Hello,

We are a small firm that builds flight-research equipment to order, usually one unit for one university group. Several groups want to study helicopters that weigh less than a gram. Please design the lifting unit of such a micro helicopter: motor and rotor, able to right itself in roll and pitch after a knock. Airframe, tail and landing gear are not part of the job. We expect to make 20 a year.

The bare unit must weigh under 1 g, wires to the bench not counted. It must also lift a payload of 1.2 g, which will later be 0.2 g of electronics and a cell. It runs at 3.7 V, measured at the unit, and takes no more than 1.4 W in steady running. For now our adjustable bench supply feeds it.

It runs indoors in still air at 15 to 30 °C, for five minutes at a time. Our gimbal leaves roll and pitch free and holds the unit against turning. Its clamp takes a plain round body of 4 to 6 mm diameter, over 8 mm of length. Inside the shield there is room for a swept circle of 45 mm and a height of 25 mm, leads not counted. Expect knocks of up to 10 degrees. Customers will also clamp the unit rigidly to a thrust balance. It must comply with RoHS.

This is a premium product: behaviour matters more than cost, but 20 a year won't pay for special tooling or a special motor.

We have a general workshop with machine tools, printers, a laser, a heated press and an electronics bench, and the usual outside suppliers for castings, mouldings, sheet metal, springs, plating and catalogue parts.

Regards

---

## What 1.2 g of payload asks for

A motor of this class weighs about 0.59 g. With a light head the unit comes to about 0.66 g, so it must lift 0.66 + 1.2 = 1.86 g, or 0.018 N. I design the head for 0.024 N.

The harder load is rotation. At 32,000 rpm (3,351 rad/s) a 15 mg blade centred at 11.3 mm radius pulls outward with 15e-6 × 3,351² × 0.0113 = 1.9 N, a hundred times the lift. The head is therefore laid out around unbroken paths for that pull.

## Righting without electronics

| Choice | Taken | Alternative | Why it loses |
|---|---|---|---|
| Righting | flybar that feathers the blades | sensors and two actuators | motor 0.59, rotor 0.04 and electronics 0.2 g leave 0.17 g for actuators and linkage |
| Joints | bare film between stiff faces | pins with 0.02 mm play | four in a chain lose 0.08 mm, or 2.2° of pitch at a 2.1 mm lever |
| Rotor | 39 mm | 30 mm | equal lift needs 49,000 rpm; flybar drag rises to 0.12 mN m, while the motor has 0.11 left |
| Drive | direct | gear stage | the motor already matches the rotor; gears add a shaft and bearings |

The flybar spins with the shaft and tends to keep its plane when the body tips. Two rods pass the relative tilt to the rotor plate. One blade gains pitch, the other loses it, and the uneven lift acts on the body.

The rotor turns anticlockwise seen from above, and the bar runs 42° ahead of the blades. The extra lift splits into cos 42° = 0.74 in line with the tilt and sin 42° = 0.67 across it. A body with a spinning head answers partly in line and partly across, so I want both shares. The gimbal must confirm the angle.

The rod levers are 1.6 mm at the flybar and 2.1 mm at the rotor. Feathering is then 0.76 of the tilt: 11.4° at 15°. I estimate that more would feed the body's nutation at hover speed.

## Hinges that are also springs

Each plate is a 5.8 mm disc around a T-shaped centre fixed to the shaft. Film bridges T and disc at two places on one line through the shaft's centre. Two more bridges in each plate carry the seats for the rods.

The film is 0.0203 mm PET. Over 0.27 mm of bare length at 15° it bends to E·t·θ/2L = 4,200 × 0.0203 × 0.262 / 0.54 = 41 MPa, against a yield near 100. That is bending alone: at full tilt the rods also twist their seats' film, at about 50 MPa, and the pull at speed comes on top. The sum and the fatigue life must be worked out before release. All eight moving flexures together resist the tilt with about 0.06 N mm/rad.

The flybar's inertia is about 1.9 g mm², mostly 8 mg of weights at 13.2 mm. At 16,000 rpm it keeps its plane for 2Iω/k = 2 × 1.9e-9 × 1,676 / 6e-5 = 0.1 s. Thinner polyimide in the flybar's plate would hold it longer and is the first change to try if that proves short; the rotor's hub film has no thickness to spare.

## Turning the hinge line by 48°

A flat rod would need parallel hinge lines in both plates. Here they differ by 48°, so each rod has an upright fold of that angle, fixed with glue. The rods stand 2.55 mm from the shaft's axis, on opposite sides for balance. Tenons locate them in the seats.

## Blades that must not flutter

The blade reaches a chord of about 5.4 mm. Its upper face is cambered down 9° on a 5 mm radius, which gives the lift. A single 0.095 mm face is soft in torsion, so film and lower face run on under the straight leading edge as a spar 1.7 to 2.1 mm wide. Over that width the torsional stiffness rises by about (0.235/0.095)³ = 15 times, and the mass moves forward.

The neck is about 1.7 mm wide. Mean stress there is 1.9 N / 0.32 mm² of faces = 6 MPa; bending and the corners may raise it nearly tenfold at the edge.

Each flybar arm pulls with 0.9 N. A frame takes this pull round the rod's seat. Its 0.35 mm end bar spans 1.3 mm and sees 0.9 × 1.3 / 8 / 0.0039 = 38 MPa, against the 50 that phenolic bears for long. The rise at its corners is still to be calculated, and the bar broadened if that passes 50.

## Materials and making, at 20 a year

Phenolic laminate is light, and a postforming grade takes the camber hot, after pressing. Cured carbon sheet is stiffer but wouldn't. Laser cutting needs no tooling; it asks for 0.15 mm channels, one pass wide, and rounded corners.

| Piece | Count | Material | Process |
|---|---|---|---|
| Rotor blade face | 1 | phenolic laminate | laser, blades cambered hot |
| Rotor spar face | 1 | phenolic laminate | laser |
| Flybar plate face | 2 | phenolic laminate | laser |
| Centre faces, cap | 3 + 1 | phenolic laminate | laser, with their plates |
| Seat faces | 4 + 4 | phenolic laminate | laser, with their plates |
| Rod lower, upper faces | 4 + 4 | phenolic laminate | laser |
| Rotor, flybar films | 1 + 1 | PET | laser |
| Rod film | 2 | PET | laser, folded |
| Motor, weights, solder, glue | – | bought | – |

## Torque needed and torque available

At 29,000 rpm I estimate 0.16 mN m in all, for the blades, the flybar's drag and friction. The motor has 5.2 ohm and 0.51 mN m/A. Cold, it could give (3.7 − 1.55)/5.2 × 0.51 = 0.21 mN m, but the supply's limit holds it to 0.37 × 0.51 = 0.19. With the coil at 100 °C its resistance is about 6.7 ohm, which leaves 0.16, equal to the rating. Whether it carries the payload warm isn't shown: the two figures are level, and the load is an estimate.

Two bronze bushings guide the 0.69 mm shaft, and a PTFE washer takes the lift.

## Bought parts and wires

The motor is a 4.4 × 13 mm coreless type with leads. Four 0603 chip resistors serve as flybar weights. SAC305 solder is lead-free.

The tether is 0.05 mm enamelled copper, soldered to the leads. A metre of pair has about 18 ohm and drops about 6 V with the payload, so the voltage is set at the solder joints. The supply is limited to 0.37 A, or 0.37 × 3.7 = 1.37 W, and its switch is the stop. No wire crosses a moving joint.

## Press flat, cut free, then fold

1. In whole sheets, cut the flexure gaps in the faces and the windows behind the spars, and drill the shaft holes. Stack face, film and face on dowels and press them flat, with epoxy sheet adhesive, for an hour at 120 °C.
2. Cut channels, mortises and outlines. Camber the blades. Fold the rods on a 48° block and glue the folds. Glue the weights to the flybar and back the legs of its frames with glue.
3. On a dummy shaft, set rods and flybar on the rotor, with a slotted 2.865 mm gauge between the plates. Glue the tenons.
4. Slide the head on to the motor until the cap meets the shaft's end. Glue both Ts through their keyways and draw out the gauge.
5. Balance the head, solder the tether, and spin up behind a shield.

The head is glued for good, so a damaged one is replaced with its motor.

## Check against the brief

| Target | Verdict |
|---|---|
| 20 a year, no special tooling or motor | tooling met: laser and simple formers; a stock motor with 5.1 mm of free shaft is still to be confirmed |
| Under 1 g | met: nominally 0.6 g; the pieces add up to 0.66 g |
| Lift 1.2 g | to be tested with the coil hot; no reserve with a warm motor, so if it falls short the blades need less drag or the motor a lower resistance |
| 3.7 V, 1.4 W | to be tested; estimated 0.32 A, 1.2 W warm at 29,000 rpm, but 0.38 A, 1.42 W cold at 32,000 rpm, where the supply's limit cuts in and costs a little speed |
| Five-minute runs at 15 to 30 °C | missed: at 32,000 rpm the blade's neck may pass the 50 MPa that phenolic bears for long; coil estimated at 100 °C, to be tested |
| 45 mm circle | met: 39 mm |
| 25 mm height | met: 22.1 mm with the flybar tilted 15° |
| Clamp, 4 to 6 mm over 8 mm | met: 4.4 mm, about 12 mm of plain length; the wall is 0.12 mm, so clamp lightly |
| Righting after a 10° knock | hinges are drawn for 15°, but their film isn't yet shown to bear it at speed; settling to be tested |
| Rigid thrust balance | missed for knocks: clamped, it may run only undisturbed |
| RoHS | lead-free solder chosen; suppliers' declarations to be checked |
| Cost | not costed |

Weak spots:

- With the can clamped, the rotor's hub film takes the whole righting moment, and a knock at speed can tear it. Before release its two bridges must be made broader, to a size still to be worked out for a clamped 10° knock and for full tilt at speed, then tested behind a shield; the stiffer hinge will shorten the flybar's 0.1 s.
- On a gimbal I expect a knock to die away slowly, and more slowly still if the gimbal is heavy. The gimbal's inertia must be measured, and the settling time calculated from it.
- The edge of the blade's neck may reach nearly 60 MPa at 32,000 rpm, above the 50 that phenolic bears for long. No unit may leave us until a wider neck has been calculated and proved to keep the edge below 50 with a reserve; the blade's root grows a little heavier. The model still has the narrow neck and the narrow bridges in the rotor's hub film.
- The corners of the rotor's hub film may come near yield at full tilt and speed. Long running at large tilt will fatigue it, and there are no stops. The broader bridges must be sized for this fatigue too, and stops added to the tilt; neither is in the model yet.
- Nothing cancels the motor's torque, so the unit can't fly free.

design.py (build123d, millimetres) builds the pieces and their assembly, and ends with product, the parts list, where each made piece names the folder of its shop programs. Its other words: bodies: what moves as one, the first standing still; joins: how the copies of a body hold; joints: a tree, each at 0 in the pose drawn; loops: pins that close a linkage; cables: drawn only; order: each copy with the way it comes from, and how far; show: about six seconds of the product at work; stands: false if it is held, hung or bolted down; mounted: what a wall, door or bench holds; flexes: a piece that bends as the hinge; in_place: wound, tied or threaded where it sits; carries: the load of its use; yearly: how many are made in a year; spec: the ratings, loads, sizes and flows of such a product; drives: what moves each axis; tools: tool points with their payload; balances: it walks, flies, swims or balances.

FILE: design.py
"""Sub-gram helicopter: a coreless motor under a two-blade rotor with a folded flybar."""

from math import asin, cos, degrees, radians, tan

from build123d import *


# Laminate of five layers: face, adhesive, film, adhesive, face. Rotor, flybar and rods are each laid up as whole sheets on four dowels,
# pressed once, flat, and only then cut free
FACE = 0.095
FILM = 0.0203
BOND = 0.0125  # epoxy sheet adhesive, tacked to each face and cut with it, so that none lies on a flexure
STACK = 2 * (FACE + BOND) + FILM
HINGE_GAP, SEAT_GAP = 0.27, 0.3
TEETH, TOOTH_DEPTH = 3, 0.06  # rounded, and two kerfs from one to the next, so that the laser can follow them
CHANNEL = 0.15  # one pass of the laser
CORNER_R = 0.08  # in openings that the laser goes round

# Motor; heights run from the rear rim of its can
CAN_D, CAN_LENGTH, CAN_EDGE_R = 4.4, 13.0, 0.3
CAN_WALL = 0.12
CAN_BORE = CAN_D - 2 * CAN_WALL
NOTCH_WIDTH, NOTCH_DEPTH, NOTCH_ANGLE = 0.7, 0.5, 5
STAKE_REACH = 0.5
SHAFT_SIZE, SHAFT_FROM, SHAFT_OUT, SHAFT_CHAMFER = 0.7, 0.5, 5.1, 0.05
SHAFT_D = SHAFT_SIZE - 0.01  # ground to h8
PLAY = 0.03  # in the bushings, and from end to end
BUSH_BORE = SHAFT_D + PLAY
BOSS_D, BOSS_HEIGHT, FLANGE_D = 1.9, 0.35, 3.0
TUBE_D, TUBE_BORE = 1.1, 0.9
FRONT_BUSH_D, FRONT_BUSH_LENGTH, REAR_BUSH_LENGTH, LEAD_IN = 1.6, 1.2, 0.7, 0.1
MAGNET_D, MAGNET_FROM, MAGNET_LENGTH = 3.0, 4.5, 3.6  # N48H, two poles, in the middle of the can
WASHER_D, WASHER_THICK = 1.6, 0.1
COIL_D, COIL_BORE, COIL_FROM, COIL_LENGTH = 3.95, 3.15, 3.8, 5.0  # 55 turns a segment of 0.063 self-bonding wire, class 155
HUB_RIM, HUB_COLLAR_D, HUB_COLLAR_FROM = 0.4, 1.9, 2.3
COMMUTATOR_D, COMMUTATOR_FROM = 1.3, 1.3
SEGMENTS, SEGMENT_THICK, SEGMENT_GAP_ANGLE = 5, 0.08, 12
RISER_R, RISER_WIDTH = 1.6, 0.3
CAP_FROM, CAP_FLOOR, CAP_HEIGHT, CAP_BORE = 0.1, 1.0, 2.0, 3.5
TERMINAL_R, TERMINAL_D, TERMINAL_ANGLE, LEAD_SOCKET = 1.25, 0.3, 20, 0.5
BRUSH_THICK, BRUSH_LENGTH, BRUSH_FROM, BRUSH_WIDTH = 0.04, 1.5, 1.45, 0.65
BRUSH_FINGERS, BRUSH_SLIT, BRUSH_PRELOAD = 3, 0.07, 0.02
BOSS_TOP = CAN_LENGTH + BOSS_HEIGHT
CUP_FLOOR = BOSS_TOP - FRONT_BUSH_LENGTH
HUB_TOP = MAGNET_FROM - WASHER_THICK - PLAY
HUB_STEM_R = COMMUTATOR_D / 2 - SEGMENT_THICK
RPM = 32000  # under the rotor's load

MOTOR_Z = 7.0
PLATE_GAP = 3.1
FLYBAR_Z = MOTOR_Z + CAN_LENGTH + SHAFT_OUT - BOND - FILM / 2
ROTOR_Z = FLYBAR_Z - PLATE_GAP

# Hubs: the two flexures lie on X, the bar of the T on -Y and its stem on +Y
PLATE_D = 5.8
BAR_LENGTH, BAR_WIDTH = 4.5, 0.6
STEM_WIDTH, STEM_LENGTH = 2.4, 1.05
HUB_HOLE = SHAFT_SIZE  # drilled: a close slip fit that centres the head on the motor's shaft
FILM_HOLE = 0.8  # clears the shaft
KEYWAY_LENGTH, KEYWAY_WIDTH = 1.1, 0.3  # across the shaft: the glue runs through it and keys the T
HINGE_FROM, HINGE_TO = STEM_WIDTH / 2 + CHANNEL, BAR_LENGTH / 2
PHASE = 42  # by which the flybar runs ahead of the blades
TILT = 15  # of the flybar, each way
SWING = TILT + 1  # of the flexures that follow it

# Seats: two tongues in each plate's rim, on +Y and -Y, that hang on the plate's own film and take the rods' tenons
# The blades feather by three quarters of the bar's tilt; more would feed the body's nutation at hover speed
ROTOR_LEVER, FLYBAR_LEVER = 2.1, 1.6  # from a hub's flexures to a seat's
SEAT_WIDTH = 1.0
ROD_R = 2.55  # from the shaft's axis to a rod's film
TENON_WIDTH, TENON_PROUD, TENON_LEAD_IN, TENON_PLAY = 0.55, 0.2, 0.08, 0.03
MORTISE_LENGTH = 0.65  # its round corners centre the tenon

# Connecting rods: lengths run from the upright middle fold, heights from the rotor plate's film
KNEE_ANGLE = 90 - PHASE
KNEE_X = ROD_R * tan(radians(KNEE_ANGLE / 2))
FOLD_R = 0.1  # inside radius of the middle fold
FOLD_MID_R = FOLD_R + FILM / 2
KNEE_TANGENT = FOLD_MID_R * tan(radians(KNEE_ANGLE / 2))
KNEE_GAP = 0.12  # bare film on each side of the middle fold
LOWER_LENGTH, UPPER_LENGTH = KNEE_X + SEAT_WIDTH / 2, 2.25
PANEL_FOOT, PANEL_TOP = 0.35, 1.35
HEEL_FROM, HEEL_RISE = 0.3, 0.8  # keeps the upper panel clear of the rotor plate and its T at full tilt
RISER_RUN, RISER_HEAD = 0.75, 0.3  # the riser leans back over its panel, to the seat in the flybar's frame
FILLET_LEG, FILLET_MARGIN = 0.55, 0.1  # glue in the middle fold

# Blades: the straight edge leads and the rotor turns anticlockwise seen from above, the way in which the flybar rights it
ROTOR_D = 39.0
ROOT_X, ROOT_LEAD, ROOT_TRAIL = 2.8, 0.8, -0.5
TIP_R, TIP_Y, TIP_ANGLE = 1.0, 0.2, -50
BELLY_X, BELLY_Y = 11.2, -4.4
NECK_R = 0.3  # a sharp neck would overstress phenolic under the blade's pull
# The upper face is the whole blade. Film and lower face run on under its leading edge as a spar, which stiffens the phenolic in torsion
# and brings the blade's mass forward, so that it doesn't flutter
SPAR_Y = -0.9  # its rear edge
CAMBER_R, DROOP = 5.0, 9

FLYBAR_SPAN = 26.4  # between the weights' centres
ARM_WIDTH = 0.6
FRAME_TO, FRAME_BAR = 3.6, 0.35
FRAME_WINDOW = SEAT_WIDTH + 2 * CHANNEL
FRAME_R = 0.15  # in the corners that carry the pull of arm and weights
PAD_LENGTH, PAD_WIDTH = 1.0, 1.8  # between the two weights
CHIP_LENGTH, CHIP_WIDTH, CHIP_HEIGHT = 1.6, 0.8, 0.45  # EIA 0603
CHIP_END, CHIP_STEP = 0.3, 0.03

# Glue, solder and wires
TOP_BEAD_R, TOP_BEAD_HEIGHT = 0.75, 0.6
COLLAR_R, COLLAR_HEIGHT = 0.65, 0.4  # on the other three sides of the Ts
BEAD_Y = 0.2  # toward a T's stem, clear of its channel
SEAT_BEAD_Y, SEAT_BEAD_LENGTH, SEAT_BEAD_WIDTH = 2.58, 0.6, 0.9
ARM_BEAD_X, ARM_BEAD_Y, ARM_BEAD_LENGTH, ARM_BEAD_WIDTH = 1.1, 2.1, 1.1, 0.7
SOLDER_D, SOLDER_LENGTH = 0.7, 1.2
WRAP_R, WRAP_THICK, WRAP_PITCH = 0.2, 0.24, 1.1  # the tinned turns of tether at each end of a joint
LEAD_D, TETHER_D = 0.4, 0.05
RED_PATH = [(-1.0, -1.0, 4.7), (-1.4, -2.9, 2.7), (-1.6, -4.2, 1.7), (-2.3, -5.3, 1.1)]
DARK_PATH = [(0.5, -0.7, 4.7), (0.2, -2.8, 2.7), (0.2, -4.8, 1.5), (0.2, -6.6, 0.7)]
RED_END, DARK_END = (-2.9, -5.8, 0.3), (0.9, -7.5, 0.3)
RED_TETHER = [(-1.7, -5.5), (0.4, -5.7), (5.7, -7.3), (10.7, -9.1), (13.4, -11.5), (16.2, -14.9), (19.8, -18.9), (21.1, -24.5)]
DARK_TETHER = [(2.3, -8.9), (3.6, -10.8), (3.9, -13.4), (3.2, -17.6), (2.0, -20.0), (0.7, -21.3)]

UP = (Align.CENTER, Align.CENTER, Align.MIN)
FOOT = (Align.CENTER, Align.MIN)
LOWER_PANEL = Plane.XZ
UPPER_PANEL = Plane.XZ.rotated((0, 0, 180 - KNEE_ANGLE))
SPAR = Pos(PLATE_D / 2, SPAR_Y)  # where the camber begins


# Cuts that both plates share. Gaps are cut in the faces before pressing; channels, slits and mortises through the pressed stack

def hub_gaps():
    """The bare film of a hub's two flexures, between toothed edges."""
    step = (HINGE_TO - HINGE_FROM) / (2 * TEETH)
    with BuildSketch() as gaps:
        with BuildLine():
            for y in (-HINGE_GAP / 2, HINGE_GAP / 2):
                for k in range(2 * TEETH):
                    SagittaArc((HINGE_FROM + k * step, y), (HINGE_FROM + (k + 1) * step, y), (-1) ** (k + 1) * TOOTH_DEPTH / 2)
            for x, bulge in ((HINGE_FROM, CHANNEL / 2), (HINGE_TO, -CHANNEL / 2)):
                SagittaArc((x, -HINGE_GAP / 2), (x, HINGE_GAP / 2), bulge)
        make_face()
        mirror(about=Plane.YZ)
    return gaps.sketch


def channel(width, reach):
    """A slit from one flexure to the other, round a limb of the T."""
    with BuildSketch() as slit:
        RectangleRounded(width + 2 * CHANNEL, 2 * (reach + CHANNEL), CHANNEL)
        Rectangle(width, 2 * reach, mode=Mode.SUBTRACT)
        with Locations((0, -HINGE_GAP / 2)):
            Rectangle(PLATE_D, PLATE_D, align=FOOT, mode=Mode.INTERSECT)
            with GridLocations(width + CHANNEL, 0, 2, 1):
                Circle(CHANNEL / 2)
    return slit.sketch


def hub_channels():
    return [channel(STEM_WIDTH, STEM_LENGTH), Rot(0, 0, 180) * channel(BAR_LENGTH, BAR_WIDTH)]


def tee():
    with BuildSketch() as outline:
        with Locations((0, -BAR_WIDTH)):
            Rectangle(BAR_LENGTH, BAR_WIDTH, align=FOOT)
            Rectangle(STEM_WIDTH, BAR_WIDTH + STEM_LENGTH, align=FOOT)
    return outline.sketch


def keyway():
    with BuildSketch() as slot:
        SlotOverall(KEYWAY_LENGTH, KEYWAY_WIDTH)
    return slot.sketch


def seat_gaps(lever):
    """The bare film of the two seats' flexures."""
    with BuildSketch() as gaps:
        with GridLocations(0, 2 * lever, 1, 2):
            RectangleRounded(SEAT_WIDTH + 2 * CORNER_R, SEAT_GAP, CORNER_R)
    return gaps.sketch


def seat_slits(lever):
    """The slits on both sides of each seat, from its flexure out through the rim."""
    root = lever - SEAT_GAP / 2
    with BuildSketch() as slits:
        with GridLocations(SEAT_WIDTH + CHANNEL, root + PLATE_D / 2, 2, 2):
            SlotCenterToCenter(PLATE_D / 2 - root, CHANNEL, rotation=90)
    return slits.sketch


def mortises():
    with BuildSketch() as holes:
        with GridLocations(0, 2 * ROD_R, 1, 2):
            RectangleRounded(MORTISE_LENGTH, STACK + TENON_PLAY, CORNER_R)
    return holes.sketch


def plate_openings(lever):
    """All that a plate's face leaves open for the T and the seats."""
    shapes = [tee(), hub_gaps(), *hub_channels(), seat_gaps(lever), seat_slits(lever)]
    with BuildSketch() as openings:
        add(shapes)
        with PolarLocations(0, 2), Locations((0, lever)):
            Rectangle(SEAT_WIDTH, PLATE_D / 2 + CHANNEL - lever, align=FOOT)
    return openings.sketch


def plate_face(outline, lever):
    openings = plate_openings(lever)
    with BuildPart() as face:
        with BuildSketch():
            add(outline)
            add(openings, mode=Mode.SUBTRACT)
        extrude(amount=FACE)
    return face.part


def plate_film(outline, lever):
    """Plate, T and seats in one, bridged only at the four flexures."""
    cuts = [*hub_channels(), keyway(), seat_slits(lever), mortises()]
    with BuildPart() as film:
        with BuildSketch():
            add(outline)
            add(cuts, mode=Mode.SUBTRACT)
            Circle(FILM_HOLE / 2, mode=Mode.SUBTRACT)
        extrude(amount=FILM)
    return film.part


def make_centre_cap():
    """The top face of the upper T. It has no hole, and so stops on the shaft's end."""
    blank, cuts = tee(), [hub_gaps(), *hub_channels(), keyway()]
    with BuildPart() as cap:
        with BuildSketch():
            add(blank)
            add(cuts, mode=Mode.SUBTRACT)
        extrude(amount=FACE)
    return cap.part


def make_centre_face():
    """A face of a T that the shaft passes through."""
    blank = make_centre_cap()
    with BuildPart() as face:
        add(blank)
        Hole(HUB_HOLE / 2)
    return face.part


def tongue(lever):
    """A face of a seat, from its flexure out to the rim."""
    holes = mortises()
    with BuildPart() as face:
        with BuildSketch():
            Circle(PLATE_D / 2)
            with Locations((0, lever + SEAT_GAP / 2)):
                Rectangle(SEAT_WIDTH, PLATE_D, align=FOOT, mode=Mode.INTERSECT)
            add(holes, mode=Mode.SUBTRACT)
        extrude(amount=FACE)
    return face.part


def make_seat_face():
    return tongue(ROTOR_LEVER)


def make_flybar_seat_face():
    return tongue(FLYBAR_LEVER)


# Rotor: plate and both blades are one laminate

def blade_outline():
    """The blade on +X, from inside the plate's rim."""
    tip = Vector(ROTOR_D / 2 - TIP_R, TIP_Y)
    shoulder = tip + Vector(TIP_R, 0).rotate(Axis.Z, TIP_ANGLE)
    with BuildSketch() as plan:
        with BuildLine():
            Polyline(tip + (0, TIP_R), (ROOT_X - NECK_R, ROOT_LEAD), (ROOT_X, ROOT_TRAIL))
            ThreePointArc((ROOT_X, ROOT_TRAIL), (BELLY_X, BELLY_Y), shoulder)
            ThreePointArc(shoulder, tip + (TIP_R, 0), tip + (0, TIP_R))
        make_face()
    return plan.sketch


def rotor_outline():
    blade = blade_outline()
    with BuildSketch() as plan:
        Circle(PLATE_D / 2)
        with PolarLocations(0, 2):
            add(blade)
        fillet([corner for corner in plan.vertices() if ROOT_X - NECK_R < abs(corner.X) < ROOT_X + NECK_R and abs(corner.Y) > NECK_R], NECK_R)
    return plan.sketch


def cambered_area():
    """What lies behind the spar of the blade on +X."""
    with BuildSketch() as area:
        with Locations(SPAR):
            Rectangle(ROTOR_D / 2, -BELLY_Y, align=(Align.MIN, Align.MAX))
    return area.sketch


def spar_outline():
    rotor, behind = rotor_outline(), cambered_area()
    with BuildSketch() as plan:
        add(rotor)
        with PolarLocations(0, 2):
            add(behind, mode=Mode.SUBTRACT)
    return plan.sketch


def cambered_sheet():
    """The upper face behind the spar: an arc, then straight on to the trailing edge."""
    with BuildPart() as sheet:
        with BuildSketch(Plane.XZ):
            Rectangle(ROTOR_D / 2, FACE, align=Align.MIN)
        revolve(axis=Axis((0, 0, -CAMBER_R), (1, 0, 0)), revolution_arc=DROOP)
        extrude(sheet.faces().filter_by(GeomType.PLANE).sort_by(Axis.Y)[0], -BELLY_Y)
    return SPAR * sheet.part


def blade_camber():
    rotor, behind, sheet = rotor_outline(), cambered_area(), cambered_sheet()
    with BuildPart() as camber:
        with BuildSketch():
            add(rotor)
            add(behind, mode=Mode.INTERSECT)
        extrude(amount=CAMBER_R, both=True)
        add(sheet, mode=Mode.INTERSECT)
    return camber.part


def make_rotor_blade_face():
    """The rotor plate's upper face, which runs out into both blades."""
    flat, camber = plate_face(spar_outline(), ROTOR_LEVER), blade_camber()
    with BuildPart() as face:
        add(flat)
        with PolarLocations(0, 2):
            add(camber)
    return face.part


def make_rotor_spar_face():
    # The rotor plate's lower face, which runs out under both leading edges
    return plate_face(spar_outline(), ROTOR_LEVER)


def make_rotor_film():
    return plate_film(spar_outline(), ROTOR_LEVER)


# Flybar

def flybar_outline():
    """Plate, frames, arms and pads; each frame stands astride a seat."""
    with BuildSketch() as plan:
        Rectangle(FRAME_WINDOW + 2 * FRAME_BAR, 2 * FRAME_TO)
        Rectangle(ARM_WIDTH, FLYBAR_SPAN)
        fillet(plan.vertices().sort_by_distance((0, 0))[:4], FRAME_R)
        RectangleRounded(FRAME_WINDOW, 2 * (FRAME_TO - FRAME_BAR), FRAME_R, mode=Mode.SUBTRACT)
        Circle(PLATE_D / 2)
        with GridLocations(0, FLYBAR_SPAN, 1, 2):
            Rectangle(PAD_WIDTH, PAD_LENGTH)
    return plan.sketch


def make_flybar_plate_face():
    return plate_face(flybar_outline(), FLYBAR_LEVER)


def make_flybar_film():
    return plate_film(flybar_outline(), FLYBAR_LEVER)


def make_tip_weight():
    with BuildPart() as chip:
        Box(CHIP_WIDTH - 2 * CHIP_STEP, CHIP_LENGTH - CHIP_END, CHIP_HEIGHT - CHIP_STEP, align=UP)
        with GridLocations(0, CHIP_LENGTH - CHIP_END, 1, 2):
            Box(CHIP_WIDTH, CHIP_END, CHIP_HEIGHT, align=UP)
        ends = chip.edges().filter_by(Axis.X).group_by(Axis.Y)
        fillet(ends[0] + ends[-1], 2 * CHIP_STEP)
    return chip.part


# Connecting rods

def tenon_corners(shoulder, way):
    """A tenon that runs from a shoulder at that height through a seat, upward (1) or downward (-1)."""
    end = shoulder + way * (STACK + TENON_PROUD)
    side = [(TENON_WIDTH / 2, shoulder), (TENON_WIDTH / 2, end - way * TENON_LEAD_IN), (TENON_WIDTH / 2 - TENON_LEAD_IN, end)]
    return [*[(KNEE_X + way * x, z) for x, z in side], *[(KNEE_X - way * x, z) for x, z in reversed(side)]]


def lower_panel_corners(start):
    heel, shoulder = LOWER_LENGTH - SEAT_WIDTH, STACK / 2
    return [(start, PANEL_FOOT), (heel, PANEL_FOOT), (heel, shoulder), *tenon_corners(shoulder, -1), (LOWER_LENGTH, shoulder),
            (LOWER_LENGTH, PANEL_TOP), (start, PANEL_TOP)]


def upper_panel_corners(start):
    near, far, shoulder = KNEE_X - SEAT_WIDTH / 2, KNEE_X + SEAT_WIDTH / 2, PLATE_GAP - STACK / 2
    riser = UPPER_LENGTH - RISER_RUN
    return [(start, PANEL_FOOT), (HEEL_FROM, PANEL_FOOT), (UPPER_LENGTH, HEEL_RISE), (UPPER_LENGTH, PLATE_GAP - PANEL_TOP), (far, shoulder - RISER_HEAD),
            (far, shoulder), *tenon_corners(shoulder, 1), (near, shoulder), (near, shoulder - RISER_HEAD), (riser, PLATE_GAP - PANEL_TOP),
            (riser, PANEL_TOP), (start, PANEL_TOP)]


def panel_face(corners):
    with BuildPart() as face:
        with BuildSketch():
            Polygon(*corners, align=None)
        extrude(amount=FACE)
    return face.part


def make_rod_lower_face():
    return panel_face(lower_panel_corners(KNEE_GAP))


def make_rod_upper_face():
    return panel_face(upper_panel_corners(KNEE_GAP))


def make_rod_film():
    """Joins the two panels by the upright fold that sets the phase angle."""
    with BuildPart() as film:
        with BuildSketch(LOWER_PANEL):
            Polygon(*lower_panel_corners(KNEE_TANGENT), align=None)
        extrude(amount=FILM / 2, both=True)
        with BuildSketch(Plane.YZ.offset(KNEE_TANGENT)):
            with Locations((0, PANEL_FOOT)):
                Rectangle(FILM, PANEL_TOP - PANEL_FOOT, align=FOOT)
        revolve(axis=Axis((KNEE_TANGENT, FOLD_MID_R, 0), (0, 0, -1)), revolution_arc=KNEE_ANGLE)
        with BuildSketch(UPPER_PANEL):
            Polygon(*upper_panel_corners(KNEE_TANGENT), align=None)
        extrude(amount=FILM / 2, both=True)
    return film.part


def make_fold_fillet():
    """Glue in the inside of the middle fold, which fixes its angle."""
    corner = Vector(STACK / 2 * tan(radians(KNEE_ANGLE / 2)), STACK / 2)
    with BuildPart() as glue:
        with BuildSketch():
            Polygon(corner, corner + LOWER_PANEL.x_dir * FILLET_LEG, corner + UPPER_PANEL.x_dir * FILLET_LEG, align=None)
        extrude(amount=PANEL_TOP - PANEL_FOOT - 2 * FILLET_MARGIN)
    return glue.part


# Cured glue and solder

def dome(radius, height):
    with BuildPart() as glue:
        with BuildSketch(Plane.XZ):
            Ellipse(radius, height)
            Rectangle(radius, height, align=Align.MIN, mode=Mode.INTERSECT)
        revolve(axis=Axis.Z)
    return glue.part


def drop(long, short):
    """A drop that lies along X."""
    with BuildPart() as glue:
        with BuildSketch():
            Ellipse(long / 2, short / 2)
            split(bisect_by=Plane.XZ)
        revolve(axis=Axis.X)
        split(bisect_by=Plane.XY)
    return glue.part


def shaft_bead(radius, height, shaft_to):
    """Glue that lies on a T, runs through its keyway and forms a collar below."""
    head, collar, slot = dome(radius, height), dome(COLLAR_R, COLLAR_HEIGHT), keyway()
    with BuildPart() as glue:
        extrude(slot, STACK / 2, both=True)
        with Locations(Pos(0, BEAD_Y) * ON_TOP):
            add(head)
        with Locations(Pos(0, BEAD_Y) * UNDERNEATH):
            add(collar)
        with Locations((0, 0, shaft_to)):
            Cylinder(SHAFT_D / 2, SHAFT_OUT, align=(Align.CENTER, Align.CENTER, Align.MAX), mode=Mode.SUBTRACT)
    return glue.part


def make_top_bead():
    return shaft_bead(TOP_BEAD_R, TOP_BEAD_HEIGHT, STACK / 2 - FACE)


def make_lower_bead():
    return shaft_bead(COLLAR_R, COLLAR_HEIGHT, PLATE_GAP)


def make_seat_bead():
    """Glue that fills a mortise and covers the tenon's end, on the side of the seat that faces away from the rod."""
    head, holes = drop(SEAT_BEAD_WIDTH, SEAT_BEAD_LENGTH), mortises()
    with BuildPart() as glue:
        extrude(holes.faces().sort_by(Axis.Y)[-1], -STACK)
        with Locations((0, SEAT_BEAD_Y)):
            add(head)
        with BuildSketch(Plane.XZ.offset(-ROD_R)):
            Polygon(*[(x - KNEE_X, z) for x, z in tenon_corners(-STACK, 1)], align=None)
        extrude(amount=STACK / 2, both=True, mode=Mode.SUBTRACT)
    return glue.part


def make_arm_bead():
    """Glue that backs a frame's leg where it leaves the plate."""
    return drop(ARM_BEAD_LENGTH, ARM_BEAD_WIDTH)


def make_solder_joint():
    with BuildPart() as joint:
        with BuildSketch(Plane.XZ):
            Ellipse(SOLDER_D / 2, SOLDER_LENGTH / 2)
            split(bisect_by=Plane.YZ)
        revolve(axis=Axis.Z)
        with Locations((0, 0, -WRAP_PITCH / 2), (0, 0, WRAP_PITCH / 2)):
            Torus(WRAP_R, WRAP_THICK / 2)
    return joint.part


# Motor: one bought unit

def sleeve(outside, bore, length, edge=0.0):
    with BuildPart() as ring:
        Cylinder(outside / 2, length, align=UP)
        if edge:
            chamfer(ring.edges().filter_by(GeomType.CIRCLE), edge)
        Hole(bore / 2)
    return ring.part


def make_motor_can():
    with BuildPart() as can:
        Cylinder(CAN_D / 2, CAN_LENGTH, align=UP)
        fillet(can.edges().sort_by(Axis.Z)[-1], CAN_EDGE_R)
        offset(amount=-CAN_WALL, openings=can.faces().sort_by(Axis.Z)[0])
        Hole(BOSS_D / 2)
        # At two notches the rim is staked in behind the end cap
        Box(NOTCH_WIDTH, 2 * CAN_D, NOTCH_DEPTH, align=UP, mode=Mode.SUBTRACT)
        with Locations((0, 0, NOTCH_DEPTH)), GridLocations(0, CAN_BORE + CAN_WALL - STAKE_REACH, 1, 2):
            Box(NOTCH_WIDTH, STAKE_REACH, CAN_WALL, align=UP)
    return can.part


def make_motor_bearing_tube():
    """Carries the magnet and the front bushing; its flange is spot welded to the can."""
    with BuildPart() as tube:
        with Locations((0, 0, MAGNET_FROM + REAR_BUSH_LENGTH)):
            Cylinder(TUBE_D / 2, CUP_FLOOR - MAGNET_FROM - REAR_BUSH_LENGTH, align=UP)
        with Locations((0, 0, CUP_FLOOR - CAN_WALL)):
            Cylinder(BOSS_D / 2, FRONT_BUSH_LENGTH + CAN_WALL, align=UP)
        with Locations((0, 0, CAN_LENGTH - 2 * CAN_WALL)):
            Cylinder(FLANGE_D / 2, CAN_WALL, align=UP)
        with Locations((0, 0, BOSS_TOP)):
            CounterBoreHole(TUBE_BORE / 2, FRONT_BUSH_D / 2, FRONT_BUSH_LENGTH)
    return tube.part


def make_motor_magnet():
    return sleeve(MAGNET_D, TUBE_D, MAGNET_LENGTH, LEAD_IN)


def make_motor_front_bushing():
    return sleeve(FRONT_BUSH_D, BUSH_BORE, FRONT_BUSH_LENGTH, LEAD_IN)


def make_motor_rear_bushing():
    return sleeve(TUBE_D, BUSH_BORE, REAR_BUSH_LENGTH, LEAD_IN)


def make_motor_thrust_washer():
    return sleeve(WASHER_D, BUSH_BORE, WASHER_THICK)


def make_motor_coil():
    return sleeve(COIL_D, COIL_BORE, COIL_LENGTH)


def make_motor_shaft():
    with BuildPart() as shaft:
        Cylinder(SHAFT_D / 2, CAN_LENGTH + SHAFT_OUT - SHAFT_FROM, align=UP)
        chamfer(shaft.edges().filter_by(GeomType.CIRCLE), SHAFT_CHAMFER)
    return shaft.part


def make_motor_coil_hub():
    steps = [(2 * HUB_STEM_R, COMMUTATOR_FROM, HUB_COLLAR_FROM), (HUB_COLLAR_D, HUB_COLLAR_FROM, COIL_FROM),
             (COIL_D, COIL_FROM - HUB_RIM, COIL_FROM), (COIL_BORE, COIL_FROM, HUB_TOP)]
    with BuildPart() as hub:
        for diameter, start, end in steps:
            with Locations((0, 0, start)):
                Cylinder(diameter / 2, end - start, align=UP)
        Hole(SHAFT_D / 2)
    return hub.part


def make_motor_commutator():
    """Five segments on the hub's stem, each with a riser that takes a tap of the coil."""
    arc = 360 / SEGMENTS - SEGMENT_GAP_ANGLE
    with BuildPart() as commutator:
        for k in range(SEGMENTS):
            with BuildSketch(Plane.XZ.rotated((0, 0, k * 360 / SEGMENTS - arc / 2))):
                with Locations((HUB_STEM_R, COMMUTATOR_FROM)):
                    Rectangle(SEGMENT_THICK, HUB_COLLAR_FROM - COMMUTATOR_FROM, align=Align.MIN)
            revolve(axis=Axis.Z, revolution_arc=arc)
        with Locations((0, 0, HUB_COLLAR_FROM)), PolarLocations(RISER_R, SEGMENTS):
            Box(RISER_R - HUB_STEM_R, RISER_WIDTH, SEGMENT_THICK, align=(Align.MAX, Align.CENTER, Align.MAX))
            Box(SEGMENT_THICK, RISER_WIDTH, COIL_FROM - HUB_RIM - HUB_COLLAR_FROM, align=(Align.MAX, Align.CENTER, Align.MIN))
    return commutator.part


def make_motor_end_cap():
    with BuildPart() as cap:
        with Locations((0, 0, CAP_FROM)):
            Cylinder(CAN_BORE / 2, CAP_HEIGHT - CAP_FROM, align=UP)
        with Locations((0, 0, CAP_HEIGHT)):
            CounterBoreHole(BUSH_BORE / 2, CAP_BORE / 2, CAP_HEIGHT - CAP_FLOOR, CAP_HEIGHT - SHAFT_FROM + PLAY)
        with GridLocations(0, CAN_BORE, 1, 2):
            Box(NOTCH_WIDTH, 2 * STAKE_REACH, NOTCH_DEPTH + CAN_WALL, align=UP, mode=Mode.SUBTRACT)
        with PolarLocations(TERMINAL_R, 2, TERMINAL_ANGLE - NOTCH_ANGLE):
            Cylinder(TERMINAL_D / 2, CAP_HEIGHT, align=UP, mode=Mode.SUBTRACT)
            Cylinder(LEAD_D / 2 + PLAY, LEAD_SOCKET, align=UP, mode=Mode.SUBTRACT)
    return cap.part


def make_motor_terminal():
    with BuildPart() as terminal:
        Cylinder(TERMINAL_D / 2, BRUSH_FROM + BRUSH_WIDTH - LEAD_SOCKET, align=UP)
    return terminal.part


def make_motor_brush():
    finger = (BRUSH_WIDTH + BRUSH_SLIT) / BRUSH_FINGERS
    with BuildPart() as brush:
        with BuildSketch(Plane.XZ):
            with Locations((-TERMINAL_D / 2, 0)):
                Rectangle(BRUSH_LENGTH + TERMINAL_D / 2, BRUSH_WIDTH, align=Align.MIN)
            with Locations(*[(TERMINAL_D, k * finger) for k in range(1, BRUSH_FINGERS)]):
                Rectangle(BRUSH_LENGTH, BRUSH_SLIT, align=(Align.MIN, Align.MAX), mode=Mode.SUBTRACT)
        extrude(amount=BRUSH_THICK)
    return brush.part

# Places

MOTOR = Pos(0, 0, MOTOR_Z)
ROTOR = Pos(0, 0, ROTOR_Z)
FLYBAR = Pos(0, 0, FLYBAR_Z) * Rot(0, 0, PHASE + 90)
BOTH = [Rot(0, 0, 0), Rot(0, 0, 180)]
BELOW, MIDDLE, ABOVE = Pos(0, 0, -STACK / 2), Pos(0, 0, -FILM / 2), Pos(0, 0, FILM / 2 + BOND)
ON_TOP, UNDERNEATH = Pos(0, 0, STACK / 2), Rot(0, 180, 0) * Pos(0, 0, STACK / 2)
RODS = [ROTOR * turn * Pos(-KNEE_X, -ROD_R, 0) for turn in BOTH]
LOWER_SEATS, UPPER_SEATS = [ROTOR * turn for turn in reversed(BOTH)], [FLYBAR * turn for turn in BOTH]
ARMS = [FLYBAR * turn * Pos(0, FLYBAR_SPAN / 2) * Rot(0, 0, 90) for turn in reversed(BOTH)]
ARM_BEADS = [seat * ON_TOP * Pos(side * ARM_BEAD_X, ARM_BEAD_Y) * Rot(0, 0, 90) for seat in UPPER_SEATS for side in (-1, 1)]
TERMINALS = [MOTOR * Rot(0, 0, TERMINAL_ANGLE) * turn * Pos(TERMINAL_R, 0, 0) for turn in BOTH]
BRUSH_ANGLE = 180 - degrees(asin((COMMUTATOR_D / 2 - BRUSH_PRELOAD - TERMINAL_D / 2) / TERMINAL_R))
BRUSH = Rot(0, 0, BRUSH_ANGLE) * Pos(0, -TERMINAL_D / 2, BRUSH_FROM)
SOLDER = [Plane((Vector(start) + end) / 2, z_dir=Vector(end) - start).location for start, end in ((RED_PATH[-1], RED_END), (DARK_PATH[-1], DARK_END))]

if __name__ == "__main__":
    flybar_face, centre_face = make_flybar_plate_face(), make_centre_face()
    seat_face, flybar_seat_face = make_seat_face(), make_flybar_seat_face()
    lower_face, upper_face = make_rod_lower_face(), make_rod_upper_face()
    rod_film, fold_fillet, weight = make_rod_film(), make_fold_fillet(), make_tip_weight()
    arm_bead, seat_bead = make_arm_bead(), make_seat_bead()
    terminal, brush, solder = make_motor_terminal(), make_motor_brush(), make_solder_joint()
    assembly = Compound(children=[
        MOTOR * Rot(0, 0, NOTCH_ANGLE) * make_motor_can(),  # Motor can-1
        MOTOR * make_motor_bearing_tube(),  # Motor bearing tube-1
        MOTOR * Pos(0, 0, MAGNET_FROM) * make_motor_magnet(),  # Motor magnet-1
        MOTOR * Pos(0, 0, CUP_FLOOR) * make_motor_front_bushing(),  # Motor front bushing-1
        MOTOR * Pos(0, 0, MAGNET_FROM) * make_motor_rear_bushing(),  # Motor rear bushing-1
        MOTOR * Rot(0, 0, NOTCH_ANGLE) * make_motor_end_cap(),  # Motor end cap-1
        *[place * Pos(0, 0, LEAD_SOCKET) * terminal for place in TERMINALS],  # Motor terminal
        *[place * BRUSH * brush for place in TERMINALS],  # Motor brush
        MOTOR * Pos(0, 0, SHAFT_FROM) * make_motor_shaft(),  # Motor shaft-1
        MOTOR * Pos(0, 0, COIL_FROM) * make_motor_coil(),  # Motor coil-1
        MOTOR * make_motor_coil_hub(),  # Motor coil hub-1
        MOTOR * make_motor_commutator(),  # Motor commutator-1
        MOTOR * Pos(0, 0, HUB_TOP) * make_motor_thrust_washer(),  # Motor thrust washer-1
        ROTOR * BELOW * make_rotor_spar_face(),  # Rotor spar face-1
        ROTOR * MIDDLE * make_rotor_film(),  # Rotor film-1
        ROTOR * ABOVE * make_rotor_blade_face(),  # Rotor blade face-1
        *[FLYBAR * side * flybar_face for side in (BELOW, ABOVE)],  # Flybar plate face
        FLYBAR * MIDDLE * make_flybar_film(),  # Flybar film-1
        *[place * centre_face for place in (ROTOR * BELOW, ROTOR * ABOVE, FLYBAR * BELOW)],  # Centre face
        FLYBAR * ABOVE * make_centre_cap(),  # Centre cap-1
        *[seat * side * seat_face for seat in LOWER_SEATS for side in (BELOW, ABOVE)],  # Seat face
        *[seat * side * flybar_seat_face for seat in UPPER_SEATS for side in (BELOW, ABOVE)],  # Flybar seat face
        *[rod * rod_film for rod in RODS],  # Rod film
        *[rod * LOWER_PANEL.location * side * lower_face for rod in RODS for side in (BELOW, ABOVE)],  # Rod lower face
        *[rod * UPPER_PANEL.location * side * upper_face for rod in RODS for side in (BELOW, ABOVE)],  # Rod upper face
        *[rod * Pos(0, 0, PANEL_FOOT + FILLET_MARGIN) * fold_fillet for rod in RODS],  # Fold fillet
        *[seat * side * seat_bead for seats, side in ((LOWER_SEATS, UNDERNEATH), (UPPER_SEATS, ON_TOP)) for seat in seats],  # Seat bead
        *[place * side * weight for place in ARMS for side in (ON_TOP, UNDERNEATH)],  # Tip weight
        *[place * arm_bead for place in ARM_BEADS],  # Arm bead
        ROTOR * make_lower_bead(),  # Lower bead-1
        FLYBAR * make_top_bead(),  # Top bead-1
        *[place * solder for place in SOLDER],  # Solder joint
    ])


def copies(piece, *numbers):
    return [f"{piece}-{n}" for n in numbers]


def made(names, material, finish, **more):
    return {name: {"folder": name.lower().replace(" ", "_"), "material": material, "finish": finish, **more} for name in names}


def motor_part(material, finish, grams, **more):
    return {"bought": "coreless brushed DC motor 4.4 x 13, 3.7 V 0.7 W, 5.2 ohm, N48H magnet, with leads", "material": material, "finish": finish, "grams": grams, **more}


def cured_glue(grams):
    return {"bought": "cyanoacrylate adhesive, gel", "material": "resin", "finish": "clear", "grams": grams}


def glued(*names):
    return [[a, b, "glue"] for a, b in zip(names, names[1:])]


def spot(place, *point):
    return list((place * Pos(*point)).position)


def way(place, *direction):
    return list((place * Pos(*direction)).position - place.position)


def laid_on(source, *steps):
    return [{"put": names, "from": source, "travel": 4} for names in steps]


def rod_copies(n):
    return [f"Rod film-{n}", f"Fold fillet-{n}", *copies("Rod lower face", 2 * n - 1, 2 * n), *copies("Rod upper face", 2 * n - 1, 2 * n)]


def seat_copies(n):
    """Seats 1 and 2 lie in the rotor plate, 3 and 4 in the flybar's."""
    faces = [*copies("Seat face", 1, 2, 3, 4), *copies("Flybar seat face", 1, 2, 3, 4)]
    return [*faces[2 * n - 2:2 * n], f"Seat bead-{n}"]


def rod_joins(n):
    film, fold, lower_in, lower_out, upper_out, upper_in = rod_copies(n)
    (foot_out, foot_in, foot_bead), (head_in, head_out, head_bead) = seat_copies(n), seat_copies(n + 2)
    return [*glued(lower_out, film, lower_in, fold, upper_in, film, upper_out),
            *glued(foot_bead, foot_in, "Rotor film-1", foot_out, foot_bead), *glued(lower_in, foot_bead, lower_out),
            *glued(head_bead, head_in, "Flybar film-1", head_out, head_bead), *glued(upper_in, head_bead, upper_out)]


def rod_group(n):
    """Pressed and cut flat like the plates; then the fold is set on a block of the knee's angle, and glued there."""
    film, fold, *faces = rod_copies(n)
    sources = [way(RODS[n - 1] * panel.location, 0, 0, side) for panel in (LOWER_PANEL, UPPER_PANEL) for side in (-1, 1)]
    steps = [step for face, source in zip(faces, sources) for step in laid_on(source, [face])]
    return {"group": f"rod {n}", "steps": [{"put": [film]}, *steps, {"put": [fold], "in_place": "poured"}]}


def lay_up(lower_sheet, film, upper_sheet):
    """Three sheets on the same dowels. Plate, T and seats are still one sheet when they are laid on."""
    return [{"put": [film]}, *laid_on(FROM_BELOW, *[[name] for name in lower_sheet]), *laid_on(FROM_ABOVE, *[[name] for name in upper_sheet])]


def wire(diameter, finish, points):
    """A wire on the motor's body, along a smooth line through the points."""
    ahead, behind = [*points[1:], points[-1]], [points[0], *points[:-1]]
    return {"d": diameter, "finish": finish, "through": [["motor", list(p), list((Vector(a) - Vector(b)).normalized())] for p, a, b in zip(points, ahead, behind)]}


def lead(terminal, finish, path):
    return wire(LEAD_D, finish, [spot(terminal, 0, 0, LEAD_SOCKET), spot(terminal, 0, 0, 0), spot(terminal, 0, 0, -LEAD_SOCKET), *path])


def tether(start, path):
    return wire(TETHER_D, "copper", [start, *[(x, y, TETHER_D) for x, y in path]])


STATOR = ["Motor can-1", "Motor bearing tube-1", "Motor magnet-1", "Motor front bushing-1", "Motor rear bushing-1", "Motor end cap-1",
          *copies("Motor terminal", 1, 2), *copies("Motor brush", 1, 2)]
ARMATURE = ["Motor shaft-1", "Motor coil-1", "Motor coil hub-1", "Motor commutator-1", "Motor thrust washer-1"]
TILT_AXIS = way(FLYBAR, 1, 0, 0)
LOWER_FLEXURES = [spot(seat, 0, ROTOR_LEVER, 0) for seat in LOWER_SEATS]
UPPER_FLEXURES = [spot(seat, 0, FLYBAR_LEVER, 0) for seat in UPPER_SEATS]
FROM_ABOVE, FROM_BELOW = [0, 0, 1], [0, 0, -1]
THRUST, BLADE_PULL, ARM_PULL = 0.024, 1.9, 0.9  # newtons at full speed
BLADE_CENTRE = (11.3, -0.7, 0)  # of mass, with the spar
QUARTER_TURNS = 20

product = {
    "name": "Sub-gram flybar helicopter",
    "yearly": 20,  # laboratory prototypes
    "pieces": {
        **made(["Rotor blade face", "Rotor spar face", "Flybar plate face", "Centre face", "Centre cap", "Seat face", "Flybar seat face",
                "Rod lower face", "Rod upper face"], "phenolic laminate", "#3c4052 plastic"),
        **made(["Rotor film", "Flybar film", "Rod film"], "PET", "#d8c23c plastic", flexible=True),
        # The motor's parts weigh 0.59 g together. As in all motors this light, the thin can runs saturated and lets some of the field out
        "Motor can": motor_part("steel DC01", "nickel", 0.17),
        "Motor bearing tube": motor_part("steel DC01", "nickel", 0.031),
        "Motor magnet": motor_part("neodymium", "nickel", 0.165),
        "Motor front bushing": motor_part("sintered bronze", "bronze", 0.011),
        "Motor rear bushing": motor_part("sintered bronze", "bronze", 0.002),
        "Motor end cap": motor_part("acetal (POM)", "#d9cfb4 plastic", 0.019),
        "Motor terminal": motor_part("brass C260", "brass", 0.001),
        "Motor brush": motor_part("phosphor bronze", "gold", 0.0003, flexible=True),
        "Motor shaft": motor_part("stainless steel 420", "stainless steel", 0.052),
        "Motor coil": motor_part("copper", "copper", 0.114),
        "Motor coil hub": motor_part("PBT-GF30", "white plastic", 0.019),
        "Motor commutator": motor_part("copper", "gold", 0.0045),
        "Motor thrust washer": motor_part("PTFE", "white plastic", 0.0003),
        "Tip weight": {"bought": "ceramic chip 0603, a resistor used only for its mass", "material": "ceramic", "finish": "#4a4a5c plastic", "grams": 0.002},
        "Top bead": cured_glue(0.001),
        "Lower bead": cured_glue(0.0005),
        "Seat bead": cured_glue(0.0001),
        "Arm bead": cured_glue(0.00015),
        "Fold fillet": cured_glue(0.0001),
        # Melts at 217 to 220 C; the tether's enamel is stripped and its end tinned first, with the iron at 350 C
        "Solder joint": {"bought": "lead-free solder Sn96.5Ag3Cu0.5 (SAC305), no-clean flux core", "material": "tin", "finish": "tin", "grams": 0.003},
    },
    "bodies": {
        "motor": [*STATOR, *copies("Solder joint", 1, 2)],
        "shaft": [*ARMATURE, *copies("Centre face", 1, 2, 3), "Centre cap-1", "Lower bead-1", "Top bead-1"],
        "rotor": ["Rotor blade face-1", "Rotor film-1", "Rotor spar face-1"],
        "flybar": [*copies("Flybar plate face", 1, 2), "Flybar film-1", *copies("Arm bead", 1, 2, 3, 4), *copies("Tip weight", 1, 2, 3, 4)],
        "near rod": [*rod_copies(1), *seat_copies(1), *seat_copies(3)],
        "far rod": [*rod_copies(2), *seat_copies(2), *seat_copies(4)],
    },
    # Faces and films are bonded in the press by an epoxy sheet adhesive that cures fully in an hour at 120 C, which the PET bears;
    # Folds, tenons, weights and the shaft are glued cold, with a gel that doesn't wick into the flexures
    "joins": [
        *glued("Rotor spar face-1", "Rotor film-1", "Rotor blade face-1"),
        *glued("Flybar plate face-1", "Flybar film-1", "Flybar plate face-2"),
        *glued("Motor shaft-1", "Lower bead-1", "Centre face-2", "Rotor film-1", "Centre face-1", "Lower bead-1"),
        *glued("Motor shaft-1", "Top bead-1", "Centre cap-1", "Flybar film-1", "Centre face-3", "Top bead-1"),
        *rod_joins(1),
        *rod_joins(2),
        *[[bead, "Flybar plate face-2", "glue"] for bead in copies("Arm bead", 1, 2, 3, 4)],
        *glued("Tip weight-1", "Flybar plate face-2", "Tip weight-3"),
        *glued("Tip weight-2", "Flybar plate face-1", "Tip weight-4"),
    ],
    # Eight flexures move, all flat in the plates' own films; together they resist the tilt with 0.06 N mm a radian. There are no stops.
    # With the can clamped the rotor's hub film takes the whole righting moment, so the can is not to be knocked at speed
    "joints": [
        {"name": "spin", "type": "hinge", "on": "motor", "moves": "shaft", "at": [0, 0, MOTOR_Z + CAN_LENGTH], "axis": [0, 0, 1]},
        {"name": "tilt", "type": "hinge", "on": "shaft", "moves": "flybar", "at": [0, 0, FLYBAR_Z], "axis": TILT_AXIS, "range": [-TILT, TILT], "flexes": "Flybar film-1"},
        {"name": "near rod", "type": "hinge", "on": "rotor", "moves": "near rod", "at": LOWER_FLEXURES[0], "axis": [1, 0, 0], "range": [-SWING, SWING], "flexes": "Rotor film-1"},
        {"name": "far rod", "type": "hinge", "on": "rotor", "moves": "far rod", "at": LOWER_FLEXURES[1], "axis": [1, 0, 0], "range": [-SWING, SWING], "flexes": "Rotor film-1"},
        {"name": "feather", "type": "hinge", "on": "shaft", "moves": "rotor", "at": [0, 0, ROTOR_Z], "axis": [1, 0, 0], "range": [-SWING, SWING], "flexes": "Rotor film-1"},
    ],
    # The upper seats' flexures close the loops. They lie skew to the lower ones, so at full tilt each rod leans nearly a degree sideways
    # and its two flexures twist by as much, at about 50 MPa in the film
    "loops": [{"between": ["flybar", rod], "at": at, "axis": TILT_AXIS} for rod, at in zip(("near rod", "far rod"), UPPER_FLEXURES)],
    # Direct drive, 5.2 ohms and 0.51 mN m an ampere, cooled by the rotor's wash. The rotor lifts its own weight at 16,000 rpm,
    # the payload too at 29,000, where blades and flybar take the rated torque, and 2.2 g at full voltage while the motor is cold
    "drives": [{"joint": "spin", "by": ["Motor magnet-1", "Motor coil-1"], "rated": 0.00016, "peak": 0.0003, "speed": RPM * 6, "brake": False}],
    "tools": [{"on": "Motor can-1", "at": [0, 0, MOTOR_Z], "payload_kg": 0.0012}],
    # The flybar steadies roll and pitch. Nothing cancels the motor's torque, so the unit runs held by its can or on a gimbal, not in free flight
    "balances": True,
    "stands": False,
    "mounted": ["Motor can-1"],
    "carries": [{"on": ["Rotor blade face-1"], "newtons": THRUST, "way": FROM_ABOVE}],
    # The supply makes up the tether's drop, so the voltage is measured at the solder joints.
    # Plus runs through tether, solder joint and red lead to a terminal, then brush, commutator and coil, and back by the dark lead.
    # If the rotor turns clockwise, the tether is reversed at the supply. There is no guard: it runs behind a shield.
    # There is no driver, brake, encoder or sensor on board, and no wire crosses a joint.
    "cables": [
        lead(TERMINALS[1], "#a8243c plastic", RED_PATH),
        lead(TERMINALS[0], "#4c4a60 plastic", DARK_PATH),
        tether(RED_END, RED_TETHER),
        tether(DARK_END, DARK_TETHER),
    ],
    "order": [
        {"group": "rotor", "steps": lay_up(["Rotor spar face-1", "Centre face-1", *copies("Seat face", 1, 3)], "Rotor film-1",
                                           ["Rotor blade face-1", "Centre face-2", *copies("Seat face", 2, 4)])},
        {"group": "flybar", "steps": [
            *lay_up(["Flybar plate face-1", "Centre face-3", *copies("Flybar seat face", 1, 3)], "Flybar film-1",
                    ["Flybar plate face-2", "Centre cap-1", *copies("Flybar seat face", 2, 4)]),
            *laid_on(FROM_ABOVE, copies("Arm bead", 1, 2, 3, 4), copies("Tip weight", 1, 3)),
            *laid_on(FROM_BELOW, copies("Tip weight", 2, 4)),
        ]},
        rod_group(1),
        rod_group(2),
        # Cold, on a dummy shaft that lines the Ts up. A slotted gauge lies between the plates, and the seats are backed while the tenons go in
        {"group": "head", "steps": [
            {"put": ["@rotor"]},
            *laid_on(FROM_ABOVE, ["@rod 1"], ["@rod 2"], ["@flybar"]),
            {"put": copies("Seat bead", 1, 2, 3, 4), "in_place": "poured"},
        ]},
        {"put": [*STATOR, *ARMATURE]},
        # The head goes on with the gauge still in it, until the cap meets the shaft's end; the gauge is drawn out once the beads have cured
        {"put": ["@head"], "from": FROM_ABOVE, "travel": 8},
        {"put": ["Lower bead-1", "Top bead-1"], "in_place": "poured"},
        *laid_on([0, -1, 0], copies("Solder joint", 1, 2)),  # melted on to lead and tether
    ],
    "show": [
        {"move": {"tilt": TILT}, "seconds": 0.5},
        {"move": {"tilt": -TILT}, "seconds": 0.7},
        *[{"move": {"spin": 90 * k, "tilt": round(-TILT * (1 - (k / QUARTER_TURNS) ** 3) * cos(radians(90 * k)))}, "seconds": 0.25, "steady": True}
          for k in range(1, QUARTER_TURNS + 1)],
    ],
    "spec": {"grams": 0.6, "volts": 3.7, "watts": 1.4, "size": [ROTOR_D, None, None], "loads": [
        *[{"on": "Rotor blade face-1", "newtons": BLADE_PULL, "way": way(turn, *BLADE_CENTRE), "at": spot(ROTOR * turn, *BLADE_CENTRE)} for turn in BOTH],
        *[{"on": "Flybar plate face-2", "newtons": ARM_PULL, "way": way(place, 1, 0, 0), "at": spot(place, 0, 0, 0)} for place in ARMS],
    ]},
}
